**Background**

We hire out production equipment to car-body suppliers who need extra welding capacity for a few months at a time. We want a floor-standing six-axis industrial robot for spot welding, complete with its gun. Units are craned between sites, set up by different crews and worked in two or three shifts among weld spatter and dust. Hoses get snagged and robots get driven into fixtures.

**Goals**

- Payload 166 kg at the tool flange, gun included. Reach 2,654 mm from the swivel axis to the wrist centre.
- Speeds, from first to sixth axis: 100, 90, 95, 150, 150 and 220°/s.
- No blind sector behind the robot. With its hoses fitted, the wrist must turn the gun through at least 360° about the forearm and about the tool flange.
- Repeatability ±0.3 mm.
- Gun: 3.2 kN at the tips, current up to 12 kA, welds up to 280 mm in from a panel's edge, opening at least 120 mm.
- If the control fails, mechanical stops end the travel of the three main axes.
- A fitter can restore the joint zeros on site without measuring equipment.

**Constraints**

- 800 units a year. A mid-priced industrial product.
- At most 1,350 kg with the gun, liftable by crane.
- Surroundings of 5 to 45 °C. Three-phase 400 V and cooling water are on site. The controller stands in its own cabinet, supplied separately.
- Tool flange to ISO 9409-1-125-6-M10. Electrode caps to ISO 5821, 16 mm.
- Our floor plates take eight M20 bolts. Measured from the swivel axis, they lie 135 mm to each side at 325 ahead, 203 at 250 ahead, and 244 at 190 and 342 behind. Two 16 mm locating pins lie 244 to each side, 230 behind.
- The maker has general machining, gear cutting, sheet-metal, welding, moulding, electronics and finishing capacity, with outside foundries, forges, heat treaters and suppliers of drives, bearings and hydraulics.

The designer's answer:

**What the load asks of the shoulder**

The payload sets the arm's size. At full stretch, 166 kg hangs about 2.35 m ahead of the shoulder. I estimate the wrist at 55 kg, so (166 + 55) × 9.81 × 2.35 = 5.1 kN m before I count the forearm or lower arm. A 4.5 kW servo motor gives 28.6 N m continuously. Through a 200:1 reducer at 85% efficiency that is 4.86 kN m, so the shoulder needs help.

A counterweight 0.6 m behind the axis would have to weigh about 950 kg to give 5.6 kN m, which breaks the mass limit. I use springs instead: three nested coils in a cast-iron housing that rocks on the turret. Their rod is pinned to a crank on the lower arm, 215 mm from the shoulder axis, and leaning either way draws it out. The springs have a combined rate of about 77 N/mm. They pull 9.9 kN with the arm upright and 9.9 + 0.077 × 216 = 26.5 kN at 80° forward. The lever there is 211 mm, which gives the 5.6 kN m.

The coils are 3 mm clear of each other and sit on steps at both ends. They see about 930 MPa, so they need chrome-silicon spring steel, preset and shot-peened. An acetal guide on the rod and a boss in the housing keep the slender inner coil from buckling. The rod's 24 mm neck carries 26,500 / 452 = 59 MPa, modest for 42CrMo4.

**Where the wrist motors go**

The elbow has no balancer, so weight at the wrist costs it directly. Three 10.6 kg motors out there would take 31.8 × 9.81 × 1.26 = 393 N m. I put them behind the forearm, almost over the elbow axis, and drive the wrist through three concentric shafts. The price is more gears, and wrist axes that turn each other, which the controller must correct.

The roll shaft is steel in an aluminium forearm. Over 628 mm, 30 K of warming makes a difference of 628 × 11 × 10⁻⁶ × 30 = 0.2 mm. Its rear bearing therefore locates it, and the front one slides, with 1 mm of room.

**Six joints**

Every joint has a bought two-stage cycloidal reducer whose own bearings carry the link; the wrist fork also has a support bearing on its far side. The elbow repeats the shoulder's motor and reducer.

| Axis | Total ratio | Rated torque |
|---|---|---|
| Swivel | 182:1 | 4,000 N m |
| Shoulder, elbow | 200:1 | 4,860 N m |
| Roll, bend | 120:1 | 950 N m |
| Twist | 80:1 | 490 N m |

The motors may run at 3,500 rpm. The elbow is the fastest of the main three: 95 / 6 × 200 = 3,170 rpm.

The wrist ratings limit where a load may sit. Before the fork's own weight, the full 166 kg may lie 950 / (166 × 9.81) = 0.58 m from the bend axis and 0.30 m from the twist axis.

**Castings and gears**

At 800 a year, sand castings suit the large hollow links. The lower arm could be welded from plate, but it curves outward between two deep reducer hubs, and a core gives that shape with walls of about 16 mm in one piece. Turret, lower arm, elbow housing and wrist are ductile iron; the base is grey iron. Machined faces get 3 mm of stock.

The forearm is A356 aluminium, 150 mm outside with 12 mm walls. Payload and wrist bend its tube by 221 × 9.81 × 0.895 = 1.9 kN m, or 12 MPa; with the load held straight out it is 17. Heat-treated A356 bears about 60 MPa in fatigue, so strength leaves room for the light metal.

Gears are cut from 16MnCr5 and case-hardened. I leave the spur flanks unground and allow backlash for what the quench moves. On the swivel it is 0.25 mm at a 130 mm radius; divided by 42, that is 0.12 mm at full reach.

**Turning all the way round**

A fixed stop as wide as its own metal would leave a blind sector. I use a steel dog that the turret's lug tips over, so the robot turns ±180°. The drive's peak of 10 kN m presses on the dog with 10,000 / 0.238 = 42 kN. I estimate that the dog bends at 60 kN, absorbs up to 2 kJ and is then replaced. Shoulder and elbow meet urethane buffers.

Cables rise through a 90 mm tube on the swivel axis, lined with acetal. A loop in the base and an arch above the deck share the twist. From there the bundles run outside the castings in hinged clamps, where a fitter can reach most of their length; the weld bundle's loop for the roll axis lies under a steel sleeve round the forearm. Hiding them inside would protect them better, but every repair would mean opening the joints. Free loops at the wrist allow ±210° on roll and twist.

**The gun**

A C-gun needs only 3.2 kN from its cylinder, but carries it in line with the tips, 660 mm from the twist axis. Each kilogram there adds 6.5 N m. A scissor gun keeps the cylinder closer to the twist axis and sends only slim arms round the panel. It pays in force: 3.2 × 510 / 150 = 10.9 kN, against a cylinder rated at 11 kN.

The arms are CuCr1Zr, 40 mm across with an 11 mm water bore. At the clamp they see 3,200 × 310 / 6,250 = 160 MPa, under half their yield. Each weld repeats it, so fatigue at the clamp's edge must be worked out before release. The holders and frame plates are aluminium, and laminate insulates both poles from the frame. The rigid conductor is 64 × 10 mm copper: 12,000 / 640 = 19 A/mm² during a pulse. Its bolted joints, and those of the flexible shunt to the moving holder, are silver plated and held by conical washers.

**Assembly and service**

The base takes its stop and reducer first, then the turret, cable tube and swivel motor. The lower arm arrives with both main reducers inside. The balancer is pinned on with the arm upright, while two jacking screws hold its disc. Elbow housing, forearm and wrist follow, then the wrist motors, brackets and gun. The harness goes in last, and the base panel closes over it.

The bend and twist shafts plug into their wheels by splines, so they come out with the wrist and leave the rear gears in place. An 8 mm gauge pin through each joint sets its zero. Four M20 eyes on the turret lift the robot from a spreader with its arm folded back.

**Check against the brief**

- Payload: met by estimate with the gun hanging below the wrist, where the shoulder holds at most 4.3 kN m of its 4.86. Missed with the load held straight out: another 0.58 m, as far as the wrist bears it, adds 0.9 kN m and passes the continuous rating. Before release, stronger balancer springs, with their stress and room worked out again, must bring the shoulder back under 4.86 kN m with the load held so, at every lean of the lower arm. The elbow, which has no springs, then holds 3.7 kN m of its 4.86 before the forearm's own weight.
- Reach: met. The shoulder stops at 80°, so the lower arm measures 1,075 / sin 80° = 1,092 mm between its axes, and the robot reaches 300 + 1,075 + 1,279 = 2,654 mm. An arm of 1,075 mm would add up to that only when level, and would fall 16 mm short at the stop.
- Speeds: met by motor speed, as the wrist motors need at most 3,050 rpm, coupling included; acceleration under load to be tested.
- All-round working: met, ±180°. Wrist turn: met, 420° on both axes.
- Repeatability: to be tested. No encoder sits at the joint outputs to correct backlash.
- Tip force: to be tested. The cylinder's continuous rating leaves only 1%, which friction in the pins can use up; its 14 kN peak is the reserve.
- Current of 12 kA: heating to be tested.
- Weld depth: met; a flat panel enters about 320 mm. Opening: met, about 135 mm.
- Stops: met for slow overruns on the swivel, 42 kN against about 60. Not shown on shoulder and elbow: the drives' peak presses their buffers with 53 and 49 kN, and what these bear has to be worked out. At full speed: missed. On the swivel the stretched payload alone carries 1.8 kJ; with the wrist it is 2.4 kJ, more than the dog can take. The buffers aren't sized for a crash either. Before any robot is released, the stops and all that bears them must be made to take everything that moves at full speed plus the motor's push, and be tried in a crash at that speed.
- Zeroing: met by the gauge pins, but on the twist axis the gun and its spacer must come off first, as the spacer covers the pin's way.
- Mass: met, estimated at 1,180 kg of the 1,350 allowed. Crane lifting: met in the eyes' strength, as two of the four hold 2 × 860 = 1,720 kg; the balance point with the arm folded back is still to be worked out.
- Flange: met in its screws, dowel, pilot and outside diameter. The screw circle alone would need only 145 mm, but the standard gives 160, so the flange is 160 mm across. Caps: met, 16 mm. Floor pattern: met, with eight M20 bolts and two 16 mm pins at the brief's positions.
- Temperature: shaft growth is provided for; motor heating at 45 °C to be tested.
- Two or three shifts: not shown; the life of reducers, balancer springs and hose loops must be calculated. Spatter and dust: sleeves and seals to be tested. Driving into fixtures: open, as nothing in wrist or gun is made to give way; what they bear must be calculated too.
- Cost: not costed; quotes for 800 a year must show whether the price is a middling one.

The model doesn't have these changes yet: it still has the weaker balancer springs, and the stops and buffers that can't take a full-speed crash.

Two risks remain. The weld bundle has no plug between base and gun, so one damaged hose or cable means a long replacement. That stays open: plugs and couplings must divide it near the wrist, unless the buyer accepts the repair time, which I have yet to ask. The wrist fork and gun spacer have thick sections that may hold voids, so I'll have their first castings sectioned.

design.py (build123d, millimetres) builds the pieces and their assembly, and ends with product, the parts list, where each made piece names the folder of its shop programs. Its other words: bodies: what moves as one, the first standing still; joins: how the copies of a body hold; joints: a tree, each at 0 in the pose drawn; holds_by: the pair that keeps a setting, or hand, or load; stops: copies that meet at the end of a range; loops: pins that close a linkage; couples: gears, screws, belts and cables; followers: pushed along until they touch; springs: their two ends; order: each copy with the way it comes from, and how far; show: about six seconds of the product at work; stands: false if it is held, hung or bolted down; mounted: what a wall, door or bench holds; pushed: stays until it is moved on; slings: cloth or cord fast to two bodies; yearly: how many are made in a year; spec: the ratings, loads, sizes and flows of such a product; drives: what moves each axis; tools: tool points with their payload; harnesses: wires and cables with their ends, holds and runs, cut to length; tolerances: datums, sizes and fits that matter, by piece. Part 1 of 6:

FILE: design.py
"""Six-axis spot welding robot, 166 kg payload and 2654 reach, with its servo gun. The arm points along -y; its left side is +x."""
import contextlib
import functools
import math
from bisect import bisect
from itertools import accumulate, count as onward
from types import SimpleNamespace as Sizes

from build123d import *


X, Y, Z = Vector(1, 0, 0), Vector(0, 1, 0), Vector(0, 0, 1)
ORIGIN = Vector(0, 0, 0)

# ---- Axes
SHOULDER_AHEAD, SHOULDER_HIGH = 300, 680
ARM_LENGTH = 1092  # gives the full reach with the arm at its stop, 80 degrees forward
FOREARM_RISE, FOREARM_LENGTH = 220, 1260
FLANGE_DROP = 230
GUN_TURN = -20
SHOULDER = Vector(0, -SHOULDER_AHEAD, SHOULDER_HIGH)
ELBOW = SHOULDER + Z * ARM_LENGTH
WRIST = ELBOW + Z * FOREARM_RISE - Y * FOREARM_LENGTH
FLANGE = WRIST - Z * FLANGE_DROP

# ---- Shop standards
STOCK = 3  # machining stock on castings
DRAFT = 1.5
LEAD = 0.5  # lead-in on seats and shaft ends
EDGE_BREAK = 0.5  # on milled edges that a hand meets
PRESS, TIGHT, SLIP = 0.05, 0.01, 0.05  # on a pressed pin, on a bearing's or dowel's seat (k5, m6), and off what slides
PILOT_PLAY = 0.01  # on a pilot's bore, and off its spigot (H7/h6)
BOND = 0.02  # round a bearing's outer ring, for retaining compound
SEAL_FIT = 0.3  # on the rubber rim of a seal or cap
# Socket screws are class 12.9 and get medium thread lock; flanges, covers and screws that close a grease room get liquid sealant. Neither is drawn
# Backlash of each spur pair. It leaves room for what the quench moves, 0.34 and 0.22 on the large wheels' radii, and is 0.2 minutes of arc at their axes; the flanks aren't ground
SWIVEL_BACKLASH, WRIST_BACKLASH, CHEEK_BACKLASH = 0.25, 0.16, 0.12
SHIM = 0.5  # behind each bevel gear, chosen at assembly for its backlash
ZERO_PIN = 8  # with the axes as drawn, a gauge pin passes through one link of each joint into the other; the encoders are set there
PITCH = {3: 0.5, 4: 0.7, 5: 0.8, 6: 1, 8: 1.25, 10: 1.5, 12: 1.75, 16: 2, 20: 2.5}
CLEARANCE = {3: 3.4, 4: 4.5, 5: 5.5, 6: 6.6, 8: 9, 10: 11, 12: 13.5, 16: 17.5, 20: 22}
HEAD = {3: 5.5, 4: 7, 5: 8.5, 6: 10, 8: 13, 10: 16, 12: 18, 16: 24}  # ISO 4762
HEX_KEY = {3: 2.5, 4: 3, 5: 4, 6: 5, 8: 6, 10: 8, 12: 10, 16: 14}
KEY = Sizes(w=6, length=16, seat=3.5, hub=2.8)  # DIN 6885 A 6 x 6 x 16
SPLINE_MODULE, SPLINE_PLAY = 0.6, 0.08  # involute splines, centred on their flanks


def around(count, first=0):
    return [first + 360 * k / count for k in range(count)]


def grouped(middles, offsets):
    return [m + o for m in middles for o in offsets]


# ---- Servo motors; lengths count back from the flange face
MAIN_MOTOR = Sizes(square=180, flange=16, pilot=114.3, circle=200, screw=12, shaft=35, shoulder=8, reach=55, key=(10, 3.3), centre_screw=8, stator=130, brake=172, length=208, cap=130, yoke=166, bore=118, stack=88)
WRIST_MOTOR = Sizes(square=130, flange=12, pilot=110, circle=145, screw=8, shaft=22, shoulder=8, reach=48, key=(6, 2.8), centre_screw=6, stator=120, brake=158, length=192, cap=68, yoke=109, bore=68, stack=68)
AIR_GAP = 0.75  # shut and uncooled, it bears 16 kPa for good: 30 N m on the main motor's tooth-wound stack

# ---- Two-stage cycloidal reducers; lengths count in from the carrier's output face
SWIVEL_GEAR = Sizes(flange=440, body=380, carrier=345, length=133, front=36, back=68, bore=141, sun=138, cranks=240, ways=200, case_circle=412, case_screw=12, case_at=around(16, 11.25), circle=310, screw=16, at=grouped(around(3, -47), (-20, -10, 0, 10, 20)), thread=24, dowel=0, zero=[])
MAIN_GEAR = Sizes(flange=325, body=284, carrier=250, length=112, front=30, back=55, bore=52, sun=30, cranks=138, ways=96, case_circle=304, case_screw=12, case_at=around(16, 11.25), circle=200, screw=16, at=grouped(around(4), (-20, 0, 20)), thread=24, dowel=0, zero=[])
THROUGH_POSTS = grouped(around(3, 60), (-25.5, -8.5, 8.5, 25.5))
ROLL_GEAR = Sizes(flange=205, body=170, carrier=150, length=68, front=23, back=47, bore=58, sun=56, cranks=101, ways=0, case_circle=188, case_screw=8, case_at=around(12, 15), circle=120, screw=10, at=THROUGH_POSTS, thread=0, dowel=62, zero=[270])
BEND_GEAR = Sizes(flange=205, body=170, carrier=150, length=68, front=23, back=47, bore=36, sun=28, cranks=80, ways=56, case_circle=188, case_screw=8, case_at=around(12, 15), circle=120, screw=10, at=THROUGH_POSTS, thread=0, dowel=62, zero=[])
TWIST_GEAR = Sizes(flange=165, body=132, carrier=112, length=63, front=36, back=53, bore=30, sun=24, cranks=66, ways=0, case_circle=149, case_screw=8, case_at=grouped(around(4, 45), (-10, 10)), circle=98, screw=8, at=around(12, 15), thread=13, dowel=-30, zero=[270])  # its dowel stands between two cranks, where an anvil reaches the carrier
INPUTS = {  # input shafts that carry a bevel gear: the locating and the floating bearing, the apex of the gear's cone, and the spline's teeth
    "Bend": Sizes(fixed="6004", loose="6005", apex=-45, teeth=30),
    "Twist": Sizes(fixed="6202", loose="6004", apex=96, teeth=26),
}
FIXED_AT = 5  # the locating bearing's face
SWIVEL_BEARING_AT = -3

# ---- Base
FOOT = 28
FOOT_OUTLINE = [(135, -380, 140), (295, -190, 110), (295, 40, 80), (272, 110, 80), (272, 372, 30)]  # left half: x, y, corner radius
FLOOR_BOLTS = [Vector(s * x, y, FOOT) for s in (-1, 1) for x, y in ((135, -325), (203, -250), (244, 190), (244, 342))]
BASE_TOP = 200
BASE_FLOOR = (112, 134)  # the wall under the reducer
REAR_BOX = Sizes(half=212, back=350, top=178, wall=16)
SIDE_BOX = Sizes(end=318, y0=-208, y1=-62, top=150)
TUBE_D, TUBE_BORE = 100, 90  # cable tube through axis 1

# ---- Turret
CARRIER_TOP = BASE_TOP + SWIVEL_GEAR.back
DECK = 340
SWIVEL_MODULE, SWIVEL_WHEEL, SWIVEL_PINION = 2.5, 104, 24
SWIVEL_MOTOR_ANGLE, SWIVEL_CLOCK = 118, 152
SWIVEL_TEETH = (285, 305)
RING_R, RING_RIGHT, RING_LEFT = 195, -85, 45
SHOULDER_FACE, ELBOW_FACE = 20, 170  # x of the two carriers' output faces
MOTOR_WALL = 35  # between a main motor and its reducer
HUB_GAP = 28  # from a carrier's face to the lower arm's hub

# ---- Lower arm: along, back, forward, inner side, outer side, fullness (outer, inner), widest line
ARM_ROWS = [(-66, -160, 160, 54, 186, (3.2, 3), 80), (60, -172, 172, 54, 187, (3.2, 3), 80), (170, -160, 160, 54, 190, (3.3, 3), 80), (300, -144, 144, 58, 204, (3.8, 4), 88), (475, -130, 130, 94, 230, (4, 4), 126), (600, -124, 124, 128, 248, (4, 4), 156), (725, -122, 122, 160, 263, (4, 4), 184), (897, -134, 134, 200, 282, (3.6, 4), 218), (997, -160, 160, 203, 293, (3.2, 4), 224), (1092, -170, 170, 203, 296, (3, 4), 224)]
ARM_WALL = 16
ELBOW_R = 176
GUIDE_AT, GUIDE_OUT, GUIDE_LEAN = 505, 266, 8  # the hose guide's middle: along the arm, x, and its slope
GUIDE_PADS = (-110, 110)

# ---- Balancer
BALANCER_X, BALANCER_DIP = 135, 6
CRANK_R, TRUNNION_R = 215, 600  # from axis 2
PIN_D = 40
EYE_WIDE = 40
CRANK_X = (82, 188)
CAN = Sizes(wide=105, high=130, back=-215, seat=255, nose=290, boss=125)
CAN_ROOM = Sizes(wide=94, high=116, corner=52, rim=36)  # the core follows the walls, and leaves a rim for the end plate's screws
SPRING_FIT, SPRING_STEP = 450, 7  # each spring is centred on a step of its own at both ends, 3 clear of the next, and packed with grease
SPRINGS = {  # 9.9 kN with the arm upright and 26.5 kN at 80 degrees forward; with the rated payload, axis 2 is left with 4.3 kN m at most
    "outer": Sizes(wire=19, outer=180, coils=8.5, free=590, ahead=0),
    "middle": Sizes(wire=15, outer=136, coils=11, free=560, ahead=SPRING_STEP),
    "inner": Sizes(wire=11, outer=100, coils=16, free=580, ahead=2 * SPRING_STEP),
}
ROD_BUSH = Sizes(d=50, long=80, wiper=7)
BUSH_AT = CAN.nose - ROD_BUSH.wiper - ROD_BUSH.long

# ---- Forearm and wrist drive; stations count back from the wrist centre
ROLL_FACE = 290
FOREARM_D, FOREARM_ROOT, GEARBOX_D = 150, 1000, 290
GEARBOX_BORE, GEARBOX_FLOOR, MOTOR_FACE = 250, 1094, 1126
GEARBOX_TOP, GEARBOX_FLAT = 160, 146
FOREARM_CIRCLE = 270
SLEEVE_FRONT, SLEEVE_T, STRAP_AT = 585, 2, 745
WRIST_MODULE, WRIST_WHEEL, WRIST_PINION, WRIST_FACE = 2, 60, 30, 16
TRAINS = {  # the three concentric shafts. Their wheels run in bearings of their own and stay in the arm; the inner two shafts plug into them, and come out with the wrist
    "Roll": Sizes(d=48, bore=34, teeth=70, front=340, wheel=(1006, 1039), end=1025, angle=-42),
    "Bend": Sizes(d=32, bore=22, teeth=48, front=46, wheel=(1026, 1071), end=1044, angle=222),
    "Twist": Sizes(d=19, bore=0, teeth=INPUTS["Twist"].teeth, front=13, wheel=(1046, 1091), end=1061, angle=90),
}
BEND_BEVEL = Sizes(module=3, teeth=20, toe=0.77, recess=43, backlash=0.12)
TWIST_BEVEL = Sizes(module=2.5, teeth=16, toe=0.72, recess=26, seat=34, backlash=0.1)
BEND_SPIGOT = 66
BARREL_R, BARREL_NOSE, BODY_LEFT, BODY_RIGHT = 55, 50, 48, INPUTS["Bend"].apex
CHEEK_IN, CHEEK_FLOOR, CHEEK_OUT, CHEEK_R = 50, 63, 83, 80
CHEEK_TEETH = 28
IDLER_DROP = WRIST_MODULE * CHEEK_TEETH
CROSS_DROP = 2 * IDLER_DROP
TOOL = Sizes(d=160, thick=22, circle=125, recess=80, dowel=10, sunk=9)  # ISO 9409-1-125-6-M10
TWIST_FACE = FLANGE_DROP - TOOL.thick
BRIDGE = TWIST_FACE - TWIST_GEAR.back

# ---- Gun; x runs from the tips to the transformer, z from the tool flange
SPACER_HIGH = 120
PLATE_IN, PLATE_T = 38, 20
PLATE_OUT = PLATE_IN + PLATE_T
BACK, BACK_T = 112, 15
PIVOT, ROD_PIN = Vector(-150, 0, -613), Vector(-14, 0, -524)
GUN_PIN = 20
GUN_OPEN = 15
THROAT = 510
WELD_FORCE, CYLINDER_FORCE = 3200, 11000  # N
LOWER_ARM, UPPER_ARM, WELD_LINE = -168, 70, -112  # heights over the pivot, gun shut
CYLINDER_LEAN, CYLINDER_TRUNNION = 45, 170
TRANSFORMER = Sizes(deep=106, wide=150, top=-247, bottom=-610)
TAPER = 10  # cones of 1:10 hold the caps and the shanks, and seal their water
CAP = Sizes(d=16, long=20, cone=12, deep=10.5, on=8)  # ISO 5821, 16 x 20
CAP_HIGH = CAP.long - CAP.on
SHANK = Sizes(d=18, bore=8, cone=17.8, mouth=14, sunk=8)  # heights count from the arm's axis

# ---- Dress pack: clamp bores
SLEEVE_D, WELD_D, LEADS_D, TURRET_LEADS_D, SIGNAL_D = 58, 44, 32, 25, 5

# ---- Frames of the links
ARM = Plane(SHOULDER, Z, X).location
AT_ELBOW, AT_WRIST = Pos(ELBOW), Pos(WRIST)
REARWARD = Y.rotate(Axis.X, -BALANCER_DIP)
CRANK = SHOULDER + X * BALANCER_X + REARWARD * CRANK_R
TRUNNION = SHOULDER + X * BALANCER_X + REARWARD * TRUNNION_R
BALANCER = Plane(TRUNNION, X, -REARWARD).location
SHAFT_LINE = Plane(WRIST, -X, Y).location
GUN = Pos(FLANGE) * Rot(0, 0, GUN_TURN)
FIXED_JAW = GUN * Pos(PIVOT)
MOVING_JAW = FIXED_JAW * Rot(0, GUN_OPEN, 0)
CYLINDER = GUN * Pos(ROD_PIN) * Rot(0, -CYLINDER_LEAN, 0)


# ======== Sketches and placing
def facing(at, out):
    """The plane through a point that looks along out; on a wall its y is up."""
    out = Vector(out)
    return Plane(at, X if abs(out.Z) > 0.999 else Z.cross(out), out)


def spot(at, out):
    return facing(at, out).location


def spots(points, out, frame=Location(), lift=0):
    return [frame * spot(Vector(p) + out * lift, out) for p in points]


def polar(r, angle, z=0):
    return Vector(r * math.cos(math.radians(angle)), r * math.sin(math.radians(angle)), z)


def circle_of(d, angles, z=0, on=Plane.XY):
    return [on.from_local_coords(polar(d / 2, a, z)) for a in angles]


def grid_of(xs, ys, on=Plane.XY):
    return [on.from_local_coords((x, y, 0)) for x in xs for y in ys]


def point(frame, *p):
    return (frame * Pos(*p)).position


def way(frame, direction):
    return point(frame, direction) - frame.position


def outline(corners):
    """A face through corners (x, y) or (x, y, radius)."""
    if sum(a[0] * b[1] - a[1] * b[0] for a, b in zip(corners, [*corners[1:], corners[0]])) < 0:
        corners = corners[::-1]
    with BuildSketch() as sketch:
        Polygon(*[c[:2] for c in corners], align=None)
        for c in corners:
            if len(c) > 2:
                fillet(sketch.vertices().sort_by_distance((c[0], c[1], 0))[0], c[2])
    return sketch.face()


def both_sides(half):
    return [*half, *[(-c[0], *c[1:]) for c in half[::-1] if c[0]]]


def oblong(x0, x1, y0, y1, r=0):
    return outline([(x, y, r) if r else (x, y) for x, y in ((x0, y0), (x1, y0), (x1, y1), (x0, y1))])


def disc(d, x=0, y=0):
    return Face(Wire.make_circle(d / 2, Plane((x, y, 0))))


def slot_outline(length, wide):
    with BuildSketch() as sketch:
        SlotOverall(length, wide)
    return sketch.face()


def prism(face, z0, z1, on=Plane.XY, draft=0, mode=Mode.ADD):
    """A face extruded from z0 to z1; with draft it narrows toward z1."""
    if draft and z1 < z0:
        face, on, z0, z1 = face.mirror(Plane.XZ), Plane(on.origin, on.x_dir, -on.z_dir), -z0, -z1
        face = face if face.normal_at().Z > 0 else -face
    return extrude(on.offset(z0) * face, abs(z1 - z0), on.z_dir * math.copysign(1, z1 - z0), taper=draft, mode=mode)


def spun(profile, on=Plane.XY, mode=Mode.ADD):
    """A closed profile of (diameter, z) or (diameter, z, radius), revolved about the plane's z."""
    half = Plane(on.origin, on.x_dir, -on.y_dir) * outline([(c[0] / 2, *c[1:]) for c in profile])
    return revolve(half, Axis(on.origin, on.z_dir), mode=mode)


def tube(d, bore, z0, z1, on=Plane.XY, mode=Mode.ADD):
    return spun([(bore, z0), (d, z0), (d, z1), (bore, z1)], on, mode)


def blend(part, radius):
    """Fillets the seam that the last feature made."""
    fillet([e for e in part.edges(Select.NEW) if abs(e.center().Z) > 1e-6 or e.is_closed], radius)


def cast_block(face, z0, z1, edge):
    """A drafted block with a rounded top edge."""
    block = prism(face, z0, z1, draft=DRAFT, mode=Mode.PRIVATE)
    return block.fillet(edge, block.edges().group_by(Axis.Z)[-1])


# ======== Sculpted bodies
def cross_section(x, y0, y1, z0, z1, above, below, mid):
    """The outline across X at x: y0 to y1 wide at height mid, z0 to z1 high; fullness 2 is an ellipse, 6 nearly square."""
    y, half, edges = (y0 + y1) / 2, (y1 - y0) / 2, []
    for high, power in ((z1 - mid, above), (z0 - mid, below)):
        lean = math.tan(math.radians(DRAFT)) * abs(high)
        turns = [k * math.pi / 400 for k in range(401)]
        rise = [abs(math.sin(t)) ** (2 / power) if 0 < k < 400 else 0 for k, t in enumerate(turns)]
        fine = [Vector(x, y + (half - lean * r) * math.copysign(abs(math.cos(t)) ** (2 / power), math.cos(t)), mid + high * r) for t, r in zip(turns, rise)]
        run = [0, *accumulate((b - a).length for a, b in zip(fine, fine[1:]))]
        marks = [(bisect(run, s := run[-1] * k / 12) - 1, s) for k in range(1, 12)]
        points = [fine[0], *(fine[i] + (fine[i + 1] - fine[i]) * ((s - run[i]) / (run[i + 1] - run[i])) for i, s in marks), fine[-1]]
        ways = [Vector(0, -lean, side * high).normalized() * (run[-1] / 12) for side in (1, -1)]
        edges.append(Edge.make_spline(points, ways, parameters=list(range(13)), scale=False))
    return Wire(edges)


def even(rows, count=18):
    """Rows at even steps, on curves that pass through the given ones and never overshoot them."""
    flat = [(*r[:5], *(r[5] if isinstance(r[5], tuple) else (r[5], r[5])), r[6]) for r in rows]
    steps = [math.hypot(b[0] - a[0], max(abs(v - u) for u, v in zip(a[1:5], b[1:5]))) for a, b in zip(flat, flat[1:])]
    rates = [[(v - u) / h for u, v in zip(a, b)] for a, b, h in zip(flat, flat[1:], steps)]
    slopes = [rates[0], *([2 * p * q / (p + q) if p * q > 0 else 0 for p, q in zip(a, b)] for a, b in zip(rates, rates[1:])), rates[-1]]
    out = []
    for i in range(count):
        s, k = i * sum(steps) / (count - 1), 0
        while k < len(steps) - 1 and s > steps[k]:
            s, k = s - steps[k], k + 1
        t, h = s / steps[k], steps[k]
        out.append([(1 + 2 * t) * (1 - t) ** 2 * a + t * (1 - t) ** 2 * h * p + t * t * (3 - 2 * t) * b + t * t * (t - 1) * h * q for a, b, p, q in zip(flat[k], flat[k + 1], slopes[k], slopes[k + 1])])
    return out


def sculpted(rows, on=Plane.XY):
    """A smooth solid along X through rows (x, y0, y1, z0, z1, fullness, widest line)."""
    return Solid.make_loft([on * cross_section(*r) for r in even(rows)])


# ======== Machined features. Each is cut from the piece in hand and kept in its feature list.
FEATURES = []


def piece(make):
    @functools.cache
    @functools.wraps(make)
    def with_features(*sizes):
        FEATURES.clear()
        part = make(*sizes)
        with_features.features[sizes] = list(FEATURES)
        return part
    with_features.features = {}
    return with_features


def feature(kind, name, **sizes):
    FEATURES.append(Sizes(kind=kind, name=name, **sizes))


GATHERED = []


@contextlib.contextmanager
def gathered_cuts():
    """Gathers a piece's flats, holes and teeth, and cuts each kind last, as one feature."""
    GATHERED.append({"flats": [], "holes": [], "teeth": []})
    yield
    for tools in filter(None, GATHERED.pop().values()):
        add(tools, mode=Mode.SUBTRACT)


def take_out(kind, tools):
    if GATHERED:
        GATHERED[-1][kind] += tools
    else:
        add(tools, mode=Mode.SUBTRACT)


def sink(profile, points, out):
    tool = spun(profile, mode=Mode.PRIVATE)
    take_out("holes", [place * tool for place in spots(points, out)])


def drill_point(d, angle=140):
    return d / 2 / math.tan(math.radians(angle / 2))


def faced(name, on, face, above=STOCK + 1):
    """A flat face that is open all round."""
    take_out("flats", [prism(face, 0, above, on, mode=Mode.PRIVATE)])
    feature("face", name, on=on, out=on.z_dir, face=face, above=above)


def slab(face, z0, z1, on=Plane.XY, edge=0, both_edges=False):
    """A plate that is milled round its outline, with a chamfer on its upper edge or on both."""
    body = prism(face, z0, z1, on, mode=Mode.PRIVATE)
    lower, *_, upper = body.edges().group_by(Axis(on.origin, on.z_dir))
    add(body.chamfer(edge, None, [*lower, *upper] if both_edges else upper) if edge else body)
    feature("outline", "outline", on=on.offset(z1), out=on.z_dir, face=face, depth=z1 - z0, chamfer=edge)
    if both_edges:
        feature("edge", "lower edge", on=on.offset(z0), out=-on.z_dir, face=face, chamfer=edge)


def pocket(name, on, face, depth, above=0):
    take_out("flats", [prism(face, -depth, above, on, mode=Mode.PRIVATE)])
    feature("pocket", name, on=on, out=on.z_dir, face=face, depth=depth, above=above)


def bored(name, points, out, d, depth, fit=True, above=0):
    """Round seats with a flat floor; one that fits has a lead-in."""
    mouth = [(d, -LEAD), (d + 2 * LEAD, 0)] if fit else [(d, above)]
    sink([(0, -depth), (d, -depth), *mouth, (0, mouth[-1][1])], points, out)
    feature("bore", name, points=[Vector(p) for p in points], out=out, d=d, depth=depth, fit=fit, above=above)


def piloted(name, points, out, d, depth):
    """A large bore that centres a flange."""
    bored(name, points, out, d + PILOT_PLAY, depth)


def drilled(name, points, out, d, depth, reamed=False, angle=140):
    mouth = [(d, -LEAD), (d + 2 * LEAD, 0)] if reamed else [(d, 0)]
    sink([(0, -depth - drill_point(d, angle)), (d, -depth), *mouth, (0, 0)], points, out)
    feature("ream" if reamed else "drill", name, points=[Vector(p) for p in points], out=out, d=d, depth=depth)


def tapped(name, points, out, d, depth, pitch=None):
    pitch = pitch or PITCH[d]
    core, deep = d - pitch, depth + 3 * pitch
    sink([(0, -deep - drill_point(core)), (core, -deep), (core, -depth), (d, -depth), (d, 0.5), (0, 0.5)], points, out)
    feature("tap", name, points=[Vector(p) for p in points], out=out, d=d, depth=depth, pitch=pitch, core=core, deep=deep)


def screw_holes(name, points, out, size, grip, sunk=0):
    """Clearance holes under the heads' faces, counterbored from sunk above these."""
    if sunk:
        bored(name, points, out, HEAD[size] + (1 if size < 10 else 2), 0, fit=False, above=sunk)
    drilled(name, points, out, CLEARANCE[size], grip + 0.5)


def turned(outside, inside=(), lead=LEAD):
    """A round body: outside and inside run up z as (diameter, z). Its square outer corners get a lead-in."""
    inside = list(inside) or [(0, outside[0][1]), (0, outside[-1][1])]
    loop = [Vector(d / 2, z) for d, z in (*outside, *inside[::-1])]
    corners = []
    for a, b, c in zip([loop[-1], *loop], loop, [*loop[1:], loop[0]]):
        come, go = (b - a).normalized(), (c - b).normalized()
        square = come.cross(go).Z > 0.99 and b.X > 0 and min((b - a).length, (c - b).length) > 2 * lead
        corners.append([(2 * p.X, p.Y) for p in ((b - come * lead, b + go * lead) if square else (b,))])
    spun(sum(corners, []))
    feature("turn", "", outside=sum(corners[:len(outside)], []), inside=sum(corners[len(outside):], [])[::-1])


def steps(z, *rounds):
    """A stepped profile from z upward: each round is (diameter, the z where it ends)."""
    starts = [z, *(end for _, end in rounds)]
    return [p for (d, end), start in zip(rounds, starts) for p in ((d, start), (d, end))]


def groove(name, d, floor, z, wide):
    tube(d + 1, floor, z, z + wide, mode=Mode.SUBTRACT)
    feature("groove", name, d=d, floor=floor, z=z, wide=wide)


def key_seat(d, z):
    """The seat of a parallel key on a shaft's +x side, from z upward."""
    pocket("key seat", Plane((d / 2, 0, z + KEY.length / 2), Z, X), slot_outline(KEY.length, KEY.w), KEY.seat, 0.5)


def keyway(d, z0, z1, key=(KEY.w, KEY.hub)):
    prism(oblong(0, d / 2 + key[1], -key[0] / 2, key[0] / 2), z0, z1, mode=Mode.SUBTRACT)
    feature("keyway", "", w=key[0], to=d / 2 + key[1], z0=z0, z1=z1)


def tooth_angle(module, teeth, backlash, r):
    """Half the angle that a 20 degree involute tooth spans at radius r."""
    pitch, pressure = module * teeth / 2, math.radians(20)
    roll = math.acos(min(1, pitch * math.cos(pressure) / r))
    return math.degrees(math.pi / 2 / teeth - backlash / 4 / pitch + math.tan(pressure) - pressure - math.tan(roll) + roll)


def spur_teeth(module, teeth, backlash, z0, z1):
    """Cuts the gaps of a spur gear, with a tooth on +x."""
    pitch = module * teeth / 2
    root, tip = pitch - 1.25 * module, pitch + 1.2 * module
    foot = max(root, pitch * math.cos(math.radians(20)))
    radii = (foot, (foot + tip) / 2, tip)
    sides = [[polar(r, 180 / teeth + s * (180 / teeth - tooth_angle(module, teeth, backlash, r))) for r in (root, *radii)] for s in (-1, 1)]
    edges = [Edge.make_three_point_arc(*side[1:]) for side in sides] + [Edge.make_line(sides[0][k], sides[1][k]) for k in (0, 3)]
    edges += [Edge.make_line(*side[:2]) for side in sides if foot > root]
    gap = prism(Face(Wire(edges)), z0, z1, mode=Mode.PRIVATE)
    take_out("teeth", [Rot(0, 0, a) * gap for a in around(teeth)])
    feature("teeth", "", module=module, teeth=teeth, backlash=backlash, z0=z0, z1=z1)


def spline(teeth):
    """The diameters of a spline: the shaft's tip, the neck in which the hob runs out, and the hub's bore."""
    return Sizes(tip=SPLINE_MODULE * (teeth + 2), neck=math.floor(SPLINE_MODULE * (teeth - 2.5)), bore=SPLINE_MODULE * (teeth - 1))


def spline_teeth(teeth, z0, z1, run_out=0):
    """Cuts a shaft's spline from z0 toward z1, where it ends in a neck."""
    s, end = spline(teeth), z1 - math.copysign(run_out, z1 - z0)
    if run_out:
        groove("neck", s.tip, s.neck, min(end, z1), run_out)
    spur_teeth(SPLINE_MODULE, teeth, SPLINE_PLAY, *sorted((z0, end)))


def spline_bore(teeth, z0, z1):
    """Cuts the grooves of a hub's spline, with one on +x."""
    radii = [SPLINE_MODULE * (teeth / 2 + height) for height in (-0.6, 0.2, 1.2)]
    flank = [(r, tooth_angle(SPLINE_MODULE, teeth, SPLINE_PLAY, r) + math.degrees(SPLINE_PLAY / 2 / r)) for r in radii]
    corners = [tuple(polar(r, middle + side * a))[:2] for middle in around(teeth) for side in (-1, 1) for r, a in flank[::-side]]
    prism(outline(corners), z0, z1, mode=Mode.SUBTRACT)
    feature("spline", "", corners=corners, z0=z0, z1=z1)


def meshed(angle, teeth, mate_teeth, mate_turn=0):
    """The turn that puts a gear in mesh with its mate, from which it lies at that angle."""
    return angle + 180 + 180 / teeth + (angle - mate_turn) * mate_teeth / teeth


def cone_point(gear, height, scale=1):
    """(diameter, z) on a mitre gear's back cone, so many modules over the pitch line; the apex is the origin."""
    pitch, step = gear.module * gear.teeth / 2, height * gear.module / math.sqrt(2)
    return 2 * (pitch + step) * scale, (pitch - step) * scale


def bevel_blank(gear):
    return [cone_point(gear, 0.9, gear.toe), cone_point(gear, 0.9), cone_point(gear, -1.6)]


def bevel_floor(gear):
    """Where the hub begins, under the teeth's small end."""
    return round(cone_point(gear, -1.15, gear.toe)[1])


def bevel_gap(gear):
    """Half of a tooth gap at the heel, from root to tip."""
    teeth = gear.teeth * math.sqrt(2)
    pitch, half = gear.module * teeth / 2, []
    for height in (-1.15, -0.6, -0.2, 0.2, 0.6, 1.1):
        r = pitch + height * gear.module
        flat = polar(r, 180 / teeth - tooth_angle(gear.module, teeth, gear.backlash, r))
        d, z = cone_point(gear, (flat.X - pitch) / gear.module)
        half.append(Vector(d / 2, flat.Y, z))
    return half


def bevel_teeth(gear):
    """Cuts the gaps of a mitre gear, with a gap on +x."""
    half = bevel_gap(gear)
    heel = [*half, *(Vector(p.X, -p.Y, p.Z) for p in half[::-1])]
    gap = Solid.make_loft([Wire.make_polygon([p * k for p in heel]) for k in (gear.toe - 0.14, 1.03)], ruled=True)
    take_out("teeth", [Rot(0, 0, a) * gap for a in around(gear.teeth)])
    feature("bevel", "", points=[Z * bevel_blank(gear)[0][1]], out=-Z, gear=gear)


def folded(path, t, y0, y1, on=Plane.XZ):
    """A strip of sheet bent along a path of its left face's corners, with an inside radius of 1.5 t."""
    path = [Vector(p) for p in path]
    runs = [(b - a).normalized() for a, b in zip(path, path[1:])]
    left, right = [], []
    for p, come, go in zip(path, [runs[0], *runs], [*runs, runs[-1]]):
        q, turn = p + (come + go).cross(Z) * (t / (1 + come.dot(go))), come.cross(go).Z
        radii = [(), ()] if abs(turn) < 1e-6 else [(1.5 * t,), (2.5 * t,)][::1 if turn > 0 else -1]
        left.append((p.X, p.Y, *radii[0]))
        right.append((q.X, q.Y, *radii[1]))
    prism(outline(left + right[::-1]), -y1, -y0, on)


def pierced(points, out, d, t):
    """Laser-cut holes."""
    sink([(0, -t - 0.5), (d, -t - 0.5), (d, 0.5), (0, 0.5)], points, out)


# ======== Parts list: each piece with its copies, by the body that carries them
PIECES, COPIES = {}, {}
ORANGE, BLACK, GREY = "#e27a28 paint", "#1b1f22 paint", "#454c50 paint"
IRON, DUCTILE, CAST_ALLOY = "cast iron", "ductile iron", "aluminium A356"
SPRING_WIRE = {"grade": "54SiCr6, EN 10089, tempered to 1900 MPa"}
ELECTRODE_COPPER = {"grade": "CuCr1Zr R440, EN 12163, drawn and aged"}
SHEET, GEAR_STEEL, SHAFT_STEEL, ALLOY = "mild steel S235", "case-hardening steel 16MnCr5", "alloy steel 42CrMo4", "aluminium 6061-T6"


def listed(name, entry, bodies):
    """Adds copies to the parts list, and gives their names."""
    PIECES[name] = entry
    copies = COPIES.setdefault(name, [])
    first = len(copies)
    copies += [(body.replace("_", " "), place) for body, some in bodies.items() for place in (some if isinstance(some, list) else [some])]
    return every(name)[first:]


def made(name, material, finish, more=None, **bodies):
    return listed(name, {"folder": name.lower().replace(" ", "_"), "material": material, "finish": finish, **(more or {})}, bodies)


def bought(name, sold_as, material, finish, grams=None, more=None, **bodies):
    return listed(name, {"bought": sold_as, "material": material, "finish": finish, **({"grams": grams} if grams else {}), **(more or {})}, bodies)


def screws(size, length, **bodies):
    return listed(f"Screw M{size}x{length}", {"bought": f"ISO4762 M{size}x{length}", "finish": "blackened steel"}, bodies)


def every(*names):
    return [f"{name}-{k + 1}" for name in names for k in range(len(COPIES[name]))]


def places(name):
    return [place for _, place in COPIES[name]]


def place_of(copy):
    name, _, number = copy.rpartition("-")
    return places(name)[int(number) - 1]


def body_of(copy):
    name, _, number = copy.rpartition("-")
    return COPIES[name][int(number) - 1][0]


def threads(points, into, d, depth, pitch=None, male=False):
    return [{"male": male, "d": d, "pitch": pitch or PITCH[d], "from": list(p), "to": list(Vector(p) + into * depth)} for p in points]


# ======== Standard parts
BEARINGS = {  # bore, outside, width, grams
    "6202": (15, 35, 11, 45), "6003": (17, 35, 10, 39), "6004": (20, 42, 12, 69), "6905": (25, 42, 9, 42), "6005": (25, 47, 12, 80),
    "6908": (40, 62, 12, 112), "6909": (45, 68, 12, 130), "6912": (60, 85, 13, 190), "6820": (100, 125, 13, 310), "6828": (140, 175, 18, 830),
}
CIRCLIPS = {15: (14.3, 1, 2.2), 16: (15.2, 1, 2.2), 19: (18, 1.2, 2.5), 20: (19, 1.2, 2.6), 40: (37.5, 1.75, 4.4), 45: (42.5, 1.75, 4.7)}  # DIN 471: groove, thickness, width
BORE_CLIPS = {35: (37, 1.5), 42: (44.5, 1.75), 47: (49.5, 1.75)}  # DIN 472: groove, thickness
SHIMS = {17: 24, 20: 28, 25: 35, 45: 55}  # DIN 988: outside
NEEDLE = Sizes(d=47, wide=20)  # HK4020
EARTH_WASHER = 0.7  # DIN 6798 A 6.4
FITTING_THREAD = {"threads": threads([ORIGIN], -Z, 10, 6, 1, male=True)}


def hexagon(across):
    return outline([tuple(polar(across / math.sqrt(3), a))[:2] for a in around(6)])


@functools.cache
def make_screw(size, length):
    with BuildPart() as screw:
        spun([(0, -length), (size - 1, -length), (size, 0.5 - length), (size, 0), (HEAD[size], 0), (HEAD[size], 0.9 * size), (HEAD[size] - 0.2 * size, size), (0, size)])
        prism(hexagon(HEX_KEY[size]), 0.45 * size, size, mode=Mode.SUBTRACT)
    return screw.part


@functools.cache
def make_floor_bolt():
    with BuildPart() as bolt:
        prism(hexagon(30), 0, 12.5)
        spun([(0, 0), (36, 0), (36, 10), (30, 12.5), (0, 12.5)], mode=Mode.INTERSECT)
        tube(20, 0, -FOOT, 0)  # drawn down to the floor
    return bolt.part


@functools.cache
def make_lock_nut():
    with BuildPart() as nut:
        prism(hexagon(10) - disc(6), 0, 5.2)
        spun([(6, 5.2), (9.4, 5.2), (8, 7), (6, 7)])
    return nut.part


@functools.cache
def make_earth_washer():
    with BuildPart() as washer:
        tube(11, 6.4, 0, EARTH_WASHER)  # its teeth as they lie pressed flat
    return washer.part


def earth_washers(seats):
    return bought("Earth washer", "serrated lock washer 6.4 x 11 x 0.7", "spring steel", "zinc steel", base=seats)


def lock_nuts(**bodies):
    return listed("Lock nut", {"bought": "ISO7040 M6"}, bodies)


@functools.cache
def make_bearing_ring(number, outer):
    bore, outside, wide, _ = BEARINGS[number]
    middle, ball = (bore + outside) / 2, 0.28 * (outside - bore)
    with BuildPart() as ring:
        d, hole = (outside, middle + 0.6 * ball) if outer else (middle - 0.6 * ball, bore)
        turned(steps(0, (d, wide)), steps(0, (hole, wide)), 0.3)
        with Locations((0, 0, wide / 2)):
            Torus(middle / 2, ball / 2 + 0.03 * outer, mode=Mode.SUBTRACT if outer else Mode.ADD)
    return ring.part


def bearing(number, place, housing, shaft):
    """Lists a ball bearing's outer ring on one body and its inner ring on another."""
    bore, outside, wide, grams = BEARINGS[number]
    sold_as = f"sealed deep groove ball bearing {number}, {bore} x {outside} x {wide}"
    return [bought(f"Bearing {number} {ring}", sold_as, "bearing steel", "ground steel", grams / 2, **{body: place})[0] for ring, body in (("outer", housing), ("inner", shaft))]


@functools.cache
def make_needle_bearing():
    with BuildPart() as cup:
        turned(steps(0, (NEEDLE.d + 0.03, NEEDLE.wide)), steps(0, (PIN_D + 1, 2), (PIN_D + 0.04, NEEDLE.wide - 2), (PIN_D + 1, NEEDLE.wide)))
    return cup.part


def needle_bearings(**bodies):
    return bought("Needle bearing", "sealed drawn cup needle bearing HK4020, 40 x 47 x 20", "bearing steel", "steel", 62, **bodies)


@functools.cache
def make_seal(d, outside, wide):
    with BuildPart() as seal:
        spun([(d + 4, 0), (outside - 1, 0), (outside + SEAL_FIT, 0.5), (outside + SEAL_FIT, wide), (outside - 5, wide), (outside - 5, 2.5), (d + 6, 2.5), (d + 6, wide - 0.5), (d + 3, wide - 0.5), (d, 0.7 * wide), (d + 3, 2.5)])  # the lip as it lies on its shaft
    return seal.part


def seal(d, outside, wide, **bodies):
    return bought(f"Seal {d}x{outside}x{wide}", f"rotary shaft seal {d} x {outside} x {wide}, type A, nbr", "rubber NBR", "black rubber", **bodies)


@functools.cache
def make_o_ring(d):
    with BuildPart() as ring:
        Torus(d / 2 + 1, 1)
    return ring.part


@functools.cache
def make_sealing_cap(d):
    with BuildPart() as cap:
        spun([(0, 0), (d + SEAL_FIT, 0, 1), (d + SEAL_FIT, -7), (d - 1, -8), (d - 6, -8), (d - 6, -3), (0, -3)])
    return cap.part


def sealing_cap(d, **bodies):
    return bought(f"Sealing cap {d}", f"rubber-covered end cap {d} x 8, nbr", "rubber NBR", "black rubber", **bodies)


@functools.cache
def make_circlip(d):
    floor, thick, wide = CIRCLIPS[d]
    with BuildPart() as clip:
        prism(disc(floor + 1.7 * wide, 0, 0.15 * wide), 0, thick)
        prism(oblong(-2.2 * wide, 2.2 * wide, -floor / 2 - 1.3 * wide, 0, 1), 0, thick)
        prism(disc(floor), 0, thick, mode=Mode.SUBTRACT)
        prism(oblong(-0.7 * wide, 0.7 * wide, -floor, 0), 0, thick, mode=Mode.SUBTRACT)
    return clip.part


def circlip(d, **bodies):
    return bought(f"Circlip {d}", f"shaft circlip DIN 471 {d} x {CIRCLIPS[d][1]}", "spring steel", "blackened steel", more={"flexible": True}, **bodies)


def circlip_groove(d, z, side=1):
    """The groove of a circlip that bears on the face at z, and lies to that side of it."""
    wide = CIRCLIPS[d][1] + 0.1
    groove("circlip groove, DIN 471", d, CIRCLIPS[d][0], min(z, z + side * wide), wide)


@functools.cache
def make_bore_circlip(d):
    floor, thick = BORE_CLIPS[d]
    with BuildPart() as clip:
        prism(disc(floor), 0, thick)
        prism(disc(floor - 7.4, 0, -0.7), 0, thick, mode=Mode.SUBTRACT)
        prism(oblong(-6, 6, -floor, 0), 0, thick, mode=Mode.SUBTRACT)
    return clip.part


def bore_circlip(d, **bodies):
    return bought(f"Bore circlip {d}", f"bore circlip DIN 472 {d} x {BORE_CLIPS[d][1]}", "spring steel", "blackened steel", more={"flexible": True}, **bodies)


@functools.cache
def make_shim(d):
    with BuildPart() as ring:
        tube(SHIMS[d], d + 0.1, 0, SHIM)
    return ring.part


def shim(d, **bodies):
    return bought(f"Shim {d}", f"shim ring DIN 988 {d} x {SHIMS[d]} x {SHIM}", "steel", "steel", **bodies)


@functools.cache
def make_key():
    with BuildPart() as key:
        prism(slot_outline(KEY.length, KEY.w), -KEY.seat, KEY.w - KEY.seat, Plane((0, 0, KEY.length / 2), Z, X))
    return key.part


def key(frame, d, z, body):
    return bought("Key", "parallel key 6 x 6 x 16, round ends", "steel C45", "steel", **{body: frame * Pos(d / 2, 0, z)})


@functools.cache
def make_grease_nipple():
    with BuildPart() as nipple:
        spun([(2, -6), (10, -6), (10, 0), (6, 0), (6, 3), (5, 5), (6.5, 7), (6.5, 8), (3, 10.5), (2, 10.5)])
        prism(hexagon(11), 0, 3)
    return nipple.part


def grease_nipples(**bodies):
    return bought("Grease nipple", "cone grease nipple M10x1, short", "zinc steel", "zinc steel", 6, FITTING_THREAD, **bodies)


@functools.cache
def make_grease_plug():
    with BuildPart() as plug:
        turned(steps(-8, (10, 0)))  # its taper is not drawn
        prism(hexagon(5), -4, 0, mode=Mode.SUBTRACT)
    return plug.part


def grease_plugs(body, mouths):
    """Lists plugs, and gives their steps. A room is filled with its outlet open; where a nipple would be knocked off, the inlet has a plug too."""
    thread = {"threads": threads([ORIGIN], -Z, 10, 8, 1, male=True)}
    return [put(bought("Grease plug", "taper plug M10x1, steel, hexagon socket 5, with sealant on its thread", "steel", ORANGE, 4, thread, **{body: mouth}), way(mouth, Z), 15) for mouth in mouths]


def grease_ports(points, out, depth, spot_faced=False):
    if spot_faced:
        bored("grease port", points, out, 18, 0, fit=False, above=12)
    tapped("grease port", points, out, 10, 10, 1)
    if depth > 14:
        drilled("grease way", points, out, 6, depth)


@functools.cache
def make_dowel(d, length):
    with BuildPart() as dowel:
        turned(steps(0, (d + TIGHT, length)), lead=0.1 * d)
    return dowel.part


DOWEL_SLOT = Sizes(length=12, wide=TOOL.dowel + TIGHT + PILOT_PLAY, deep=11)


def dowel_slot(gear, z, frame, out, depth=DOWEL_SLOT.deep):
    """The pilot centres a reducer's carrier and its dowel only clocks it, so the dowel stands in a slot that points at the pilot."""
    (centre,), (at,) = (circle_of(d, [0], z, frame) for d in (0, 2 * gear.dowel))
    pocket("slot for the carrier's dowel", Plane(at, at - centre, out), slot_outline(DOWEL_SLOT.length, DOWEL_SLOT.wide), depth)


def dowels(name, d, length, pressed_into, **bodies):
    pins = listed(f"{name} dowel", {"bought": f"ISO2338 {d}x{length}"}, bodies)
    join("press", pins, pressed_into)
    return pins


BUFFER = Sizes(wide=36, long=64, high=26, plate=6, gap=4, screws=[Y * -20, Y * 20])  # it meets its lug one degree past the range


@functools.cache
def make_stop_buffer():
    b = BUFFER
    with BuildPart() as buffer:
        prism(oblong(-b.wide / 2, b.wide / 2, -b.long / 2, b.long / 2, 3), b.plate, b.high)
        fillet(buffer.edges().group_by(Axis.Z)[-1], 2)
        pierced(b.screws, -Z, HEAD[6] + 1, b.high)
    return buffer.part


@functools.cache
def make_buffer_plate():
    b = BUFFER
    with BuildPart() as plate:
        prism(oblong(-b.wide / 2, b.wide / 2, -b.long / 2, b.long / 2, 3), 0, b.plate)
        pierced(b.screws, -Z, CLEARANCE[6], b.plate)
    return plate.part


def buffer_holes(seat):
    tapped("buffer screws", [point(seat, p) for p in BUFFER.screws], way(seat, Z), 6, 13)


def stop_buffer(seat, body):
    """Lists a buffer with its screws, and gives their steps."""
    sold_as, out = f"urethane stop buffer {BUFFER.long} x {BUFFER.wide} x {BUFFER.high}, 95 Shore A, cast onto a steel plate", way(seat, Z)
    unit = bought("Stop buffer", sold_as, "rubber", "black rubber", **{body: seat}) + bought("Buffer plate", sold_as, "steel", "blackened steel", **{body: seat})
    join("glue", *unit)
    return [put(unit, out, 25), put(screws(6, 16, **{body: spots(BUFFER.screws, Z, seat, BUFFER.plate)}), out, 40)]


CLAMP_FOOT = 19


def clamp_high(bore):
    return bore / 2 + 10


def clamp_holes(bore, seat):
    """The two screw holes of a hose clamp; the seat's z is up from the face, and its y along the hose."""
    return [point(seat, s * (bore / 2 + 11), 0, 0) for s in (-1, 1)]


@functools.cache
def make_hose_clamp(bore):
    high, half = clamp_high(bore), 25 if bore == SLEEVE_D else 14
    with BuildPart() as clamp:
        prism(oblong(-high - 8, high + 8, 0, CLAMP_FOOT, 2), -half, half, Plane.XZ)
        prism(outline(both_sides([(high - 5, 0), (high - 5, 2 * high - 5, high - 6)])), -half, half, Plane.XZ)
        spun([(0, -half), (bore + 4, -half), (bore, 4 - half), (bore, half - 4), (bore + 4, half), (0, half)], facing(Z * high, Y), Mode.SUBTRACT)
        pierced(clamp_holes(bore, Pos(0, 0, CLAMP_FOOT)), Z, CLEARANCE[6], CLAMP_FOOT)
    return clamp.part


HOLDS, CLAMP_STEPS = {}, {}


def hose_clamp(name, bore, seat, body, screw=25):
    """Lists a clamp with its screws, as a hold for the harness."""
    clamp = bought(f"Hose clamp {bore}", f"hinged hose clamp, polyamide, bore {bore}", "PA6", "black plastic", **{body: seat})
    fixing = screws(6, screw, **{body: spots(clamp_holes(bore, seat), way(seat, Z), lift=CLAMP_FOOT)})
    HOLDS[name] = {"by": clamp[0], "at": point(seat, 0, 0, clamp_high(bore)), "along": way(seat, Y)}
    CLAMP_STEPS[name] = [put(clamp, way(seat, Z), 30), put(fixing, way(seat, Z), 35)]
    return CLAMP_STEPS[name]


def seat_at(at, up, along):
    return Plane(at, Vector(along).cross(up), up).location


# ======== Order of assembly and joins
JOINS = []


def put(copies, side, travel=60):
    return {"put": [copies] if isinstance(copies, str) else copies, "from": side, "travel": travel}


def put_round(copies, side, travel, centre):
    """Screws that come from outside toward a centre line, and then go in along it."""
    outward = [(v := place_of(c).position - centre) - side * v.dot(side) for c in copies]
    return [{"put": [c], "path": [side * travel, v.normalized() * 150]} for c, v in zip(copies, outward)]


def bench(name, some_steps, side, travel):
    """A group that is built aside, and then put on."""
    return [{"group": name, "steps": some_steps}, put("@" + name, side, travel)]


def join(kind, copies, onto):
    JOINS.extend([copy, onto, kind] for copy in ([copies] if isinstance(copies, str) else copies))


# ======== Servo motors: frame, stator, rotor, brake and encoder. The shaft points along +z from the flange face.
MOTORS = {"Main": MAIN_MOTOR, "Wrist": WRIST_MOTOR}
MOTOR_TORQUE = {"Main": 28.6, "Wrist": 9.5}  # N m without end
MOTOR_NAMES = {size: f"AC servo motor {MOTORS[size].square} frame, 400 V, {power}, {MOTOR_TORQUE[size]} N m, 3500 rpm at most, with shaft seal, 24 V brake and 17-bit absolute encoder"
               for size, power in (("Main", "4.5 kW at 1500 rpm"), ("Wrist", "2 kW at 2000 rpm"))}
MOTOR_GRAMS = {"Main": dict(frame=5200, stator=9000, rotor=6000, brake=3200, encoder=600), "Wrist": dict(frame=2300, stator=4000, rotor=2400, brake=1500, encoder=400)}


def motor_screws(motor, on=Plane.XY):
    return circle_of(motor.circle, around(4, 45), on=on)


def motor_outline(square, notch):
    half = square / 2
    corner = [(half, half - notch - 8, 3), (half - 6, half - notch, 2), (half - notch + 12, half - notch, 6), (half - notch, half - notch + 12, 6), (half - notch, half - 6, 2), (half - notch - 8, half, 3)]
    return outline([(*tuple(Vector(x, y).rotate(Axis.Z, a))[:2], r) for a in around(4) for x, y, r in corner])


def motor_sockets(motor):
    """The mouths of the power and the encoder socket: on a main motor's side, and on a wrist motor's back."""
    if motor is WRIST_MOTOR:
        return facing((0, 50, -motor.brake - 12), -Z), facing((0, -16, -motor.length - 12), -Z)
    return facing((-18, motor.square / 2 + 12, 20 - motor.brake), Y), facing((18, motor.cap / 2 + 12, 17 - motor.length), Y)


def stack_ends(motor):
    middle = (8 - motor.stator - motor.flange) / 2
    return middle - motor.stack / 2, middle + motor.stack / 2


@functools.cache
def make_motor_frame(size):
    m = MOTORS[size]
    notch = m.square / 2 - m.circle / math.sqrt(8) + HEAD[m.screw] / 2 + 5
    with BuildPart() as frame:
        prism(oblong(-m.square / 2, m.square / 2, -m.square / 2, m.square / 2, 14), -m.flange, 0)
        prism(motor_outline(m.square - 4, notch - 2), -m.stator, -m.flange)
        prism(motor_outline(m.square, notch), -m.brake, -m.stator)
        spun([(0, 0), (m.pilot - PILOT_PLAY, 0), (m.pilot - PILOT_PLAY, 2.5), (m.pilot - 1, 3), (0, 3)])
        tube(26, 0, -14, 0, motor_sockets(m)[0])
        tube(m.yoke, 0, 8 - m.stator, -m.flange, mode=Mode.SUBTRACT)
        tube(0.84 * m.square, 0, 5 - m.brake, -m.stator - 2, mode=Mode.SUBTRACT)
        tube(m.shaft + 5.1, 0, -m.brake, 3, mode=Mode.SUBTRACT)
        pierced(motor_screws(m), Z, CLEARANCE[m.screw], m.flange)
    return frame.part


@functools.cache
def make_motor_stator(size):
    m = MOTORS[size]
    with BuildPart() as stator:
        tube(m.yoke, m.bore, *stack_ends(m))
        spun([(d, z, 5) for d, z in ((m.bore + 5, 10 - m.stator), (m.yoke - 8, 10 - m.stator), (m.yoke - 8, -m.flange - 2), (m.bore + 5, -m.flange - 2))])  # end windings
    return stator.part


@functools.cache
def make_motor_rotor(size):
    m = MOTORS[size]
    back, front = stack_ends(m)
    with BuildPart() as rotor:
        turned(steps(12 - m.length, (10, -m.brake), (m.shaft + 5, back), (m.bore - 2 * AIR_GAP, front), (m.shaft + 5, m.shoulder), (m.shaft, m.reach)))
        if size == "Main":
            pierced(circle_of(74, around(6), front), Z, 28, m.stack)  # they lighten the laminations
        prism(slot_outline(m.reach - m.shoulder - 6, m.key[0]), 0, m.shaft / 2 + m.key[1] - 0.3, Plane((0, 0, (m.reach + m.shoulder) / 2), Z, X))
        tube(m.centre_screw, 0, m.reach - 22, m.reach, mode=Mode.SUBTRACT)
    return rotor.part


@functools.cache
def make_motor_brake(size):
    m = MOTORS[size]
    with BuildPart() as brake:
        turned(steps(5 - m.brake, (0.78 * m.square, 25 - m.brake), (0.66 * m.square, 30 - m.brake), (0.78 * m.square, 34 - m.brake)), steps(5 - m.brake, (m.shaft + 6, 34 - m.brake)))
    return brake.part


@functools.cache
def make_motor_encoder(size):
    m = MOTORS[size]
    half = m.cap / 2
    with BuildPart() as encoder:
        prism(oblong(-half, half, -half, half, 14), -m.length, -m.brake)
        fillet(encoder.edges().group_by(Axis.Z)[0], 5)
        tube(20, 0, -14, 0, motor_sockets(m)[1])
        tube(m.cap - 8, 50, 4 - m.length, -m.brake, mode=Mode.SUBTRACT)
        tube(10.2, 0, 10 - m.length, -m.brake, mode=Mode.SUBTRACT)
        tube(50, 0, -m.brake - 4, -m.brake, mode=Mode.SUBTRACT)
    return encoder.part

def servo(size, place, turn, body, rotor_body):
    """Lists a motor with its rotor turned into mesh."""
    m, copies = MOTORS[size], {}
    for part, finish in (("frame", BLACK), ("stator", "copper"), ("rotor", "steel"), ("brake", "zinc steel"), ("encoder", "#2c3338 plastic")):
        more = {"threads": threads([Z * m.reach], -Z, m.centre_screw, 22)} if part == "rotor" else None
        on = {rotor_body: place * Rot(0, 0, turn)} if part == "rotor" else {body: place}
        copies[part], = bought(f"{size} motor {part}", MOTOR_NAMES[size], "steel", finish, MOTOR_GRAMS[size][part], more, **on)
    fixing = screws(m.screw, 35 if size == "Main" else 25, **{body: spots(motor_screws(m), -Z, place, m.flange)})
    return Sizes(**copies, all=list(copies.values()), screws=fixing, place=place, shaft=place * Rot(0, 0, turn), out=way(place, Z), sizes=m, torque=MOTOR_TORQUE[size])


# ======== Cycloidal reducers: case, main bearings, carrier, two discs, three geared cranks and the input gear
GEARS = {"Swivel": SWIVEL_GEAR, "Main": MAIN_GEAR, "Roll": ROLL_GEAR, "Bend": BEND_GEAR, "Twist": TWIST_GEAR}
RATIOS = {"Swivel": 42, "Main": 200, "Roll": 60, "Bend": 60, "Twist": 40}
GEAR_RATINGS = {"Swivel": 4000, "Main": 4900, "Roll": 950, "Bend": 950, "Twist": 490}  # N m
GEAR_EFFICIENCY = 0.85
GEAR_GRAMS = {  # case, bearing, carrier, disc, crank, the rings of an input bearing, input
    "Swivel": (27000, 900, 41000, 8300, 1850, 7200), "Main": (14300, 460, 21000, 3700, 1650, 850),
    "Roll": (4000, 100, 3700, 700, 190, 140), "Bend": (4100, 100, 4300, 690, 270, 40, 40, 270), "Twist": (2500, 60, 2200, 360, 170, 35, 35, 160),
}


def crank_d(g):
    return (g.carrier - g.bore) / 6


def carrier_back(g):
    return round(0.82 * g.length)


def post_outline(g, grow=0):
    ring = disc(g.carrier - 0.24 * g.length + 2 * grow) - disc(g.cranks - 2 * grow)
    return (ring & outline([(0, 0), *(tuple(polar(g.carrier, s * (33 + grow)))[:2] for s in (-1, 1))])).face()


@functools.cache
def make_reducer_case(size):
    g = GEARS[size]
    end, seat, body = 0.06 * g.length, o_ring_seat(size), g.body - PILOT_PLAY
    with BuildPart() as case:
        turned(steps(end, (body, g.front), (g.flange, g.back), (body, g.length - end)), steps(end, (g.carrier + 0.4, g.length - end)), 0.8)
        tube(g.body, g.body - 3.1, seat - 1.4, seat + 1.4, mode=Mode.SUBTRACT)
        pierced(circle_of(g.case_circle, g.case_at + g.zero, g.back), Z, CLEARANCE[g.case_screw], g.back - g.front)
    return case.part


def o_ring_seat(size):
    return GEARS[size].front - 5 if size == "Bend" else GEARS[size].back + 3


@functools.cache
def make_reducer_bearing(size):
    g = GEARS[size]
    with BuildPart() as ring:
        turned(steps(0, (g.carrier + 0.4 + TIGHT, 0.08 * g.length - 0.2)), steps(0, (g.carrier - 0.16 * g.length + 0.2, 0.08 * g.length - 0.2)))
    return ring.part


@functools.cache
def make_reducer_carrier(size):
    g = GEARS[size]
    n, race, back = g.length, g.carrier - 0.16 * g.length, carrier_back(g)
    with BuildPart() as carrier:
        turned(steps(0, (g.carrier - PILOT_PLAY, 0.22 * n), (race, 0.3 * n)), steps(0, (g.bore, 0.3 * n)))
        for a in around(3, 60):
            prism(Rot(0, 0, a) * post_outline(g), 0.3 * n, 0.64 * n)
        turned(steps(0.64 * n, (race, 0.72 * n), (g.carrier - PILOT_PLAY, back)), steps(0.64 * n, (g.bore, back)))
        pierced(circle_of(g.cranks, around(3), n), Z, crank_d(g) + 0.1, 0.76 * n - 0.5)
        if g.thread:
            pierced(circle_of(g.circle, g.at), -Z, g.screw, g.thread)
        else:
            pierced(circle_of(g.circle, g.at), -Z, CLEARANCE[g.screw], n)
        if g.dowel:
            drilled("dowel", [X * g.dowel], -Z, TOOL.dowel, 10.5, reamed=True)
        if size == "Bend":
            turned(steps(-3, (BEND_SPIGOT - PILOT_PLAY, 1)), steps(-3, (44, 1)))
        if g.ways:
            pierced(circle_of(g.ways, around(3, 60), -3), -Z, round(0.08 * n), n)  # for the grease
        if size == "Swivel":
            _, seat, wide, _ = BEARINGS["6828"]
            bored("input bearing", [ORIGIN], -Z, seat + BOND, SWIVEL_BEARING_AT + wide)
            bored("relief", [ORIGIN], -Z, seat - 10, SWIVEL_BEARING_AT + wide + 2, fit=False)
        if size in INPUTS:
            (_, seat, wide, _), loose = BEARINGS[INPUTS[size].fixed], BEARINGS[INPUTS[size].loose]
            bored("locating bearing", [ORIGIN], -Z, seat + BOND, FIXED_AT + wide)
            tube(BORE_CLIPS[seat][0], 0, FIXED_AT - BORE_CLIPS[seat][1] - 0.1, FIXED_AT, mode=Mode.SUBTRACT)
            bored("floating bearing", [Z * back], Z, loose[1] + PILOT_PLAY, loose[2] + 1)
    return carrier.part


@functools.cache
def make_reducer_disc(size):
    g = GEARS[size]
    with BuildPart() as plate:
        prism(disc(g.carrier - 3, 1, 0), 0, 0.15 * g.length)
        prism(disc(g.bore + 2), 0, g.length, mode=Mode.SUBTRACT)
        pierced(circle_of(g.cranks, around(3)), -Z, 1.35 * crank_d(g) + 0.1, g.length)
        if g.ways:
            pierced(circle_of(g.ways, around(3, 60)), -Z, round(0.12 * g.length), g.length)
        for a in around(3, 60):
            prism(Rot(0, 0, a) * post_outline(g, 2), 0, g.length, mode=Mode.SUBTRACT)
    return plate.part


@functools.cache
def make_reducer_crank(size):
    g = GEARS[size]
    n, d = g.length, crank_d(g)
    with BuildPart() as crank:
        turned(steps(0.24 * n, (d, 0.31 * n), (1.35 * d, 0.63 * n), (d, 0.85 * n), (g.cranks - g.sun - 0.6, 0.98 * n)))
    return crank.part
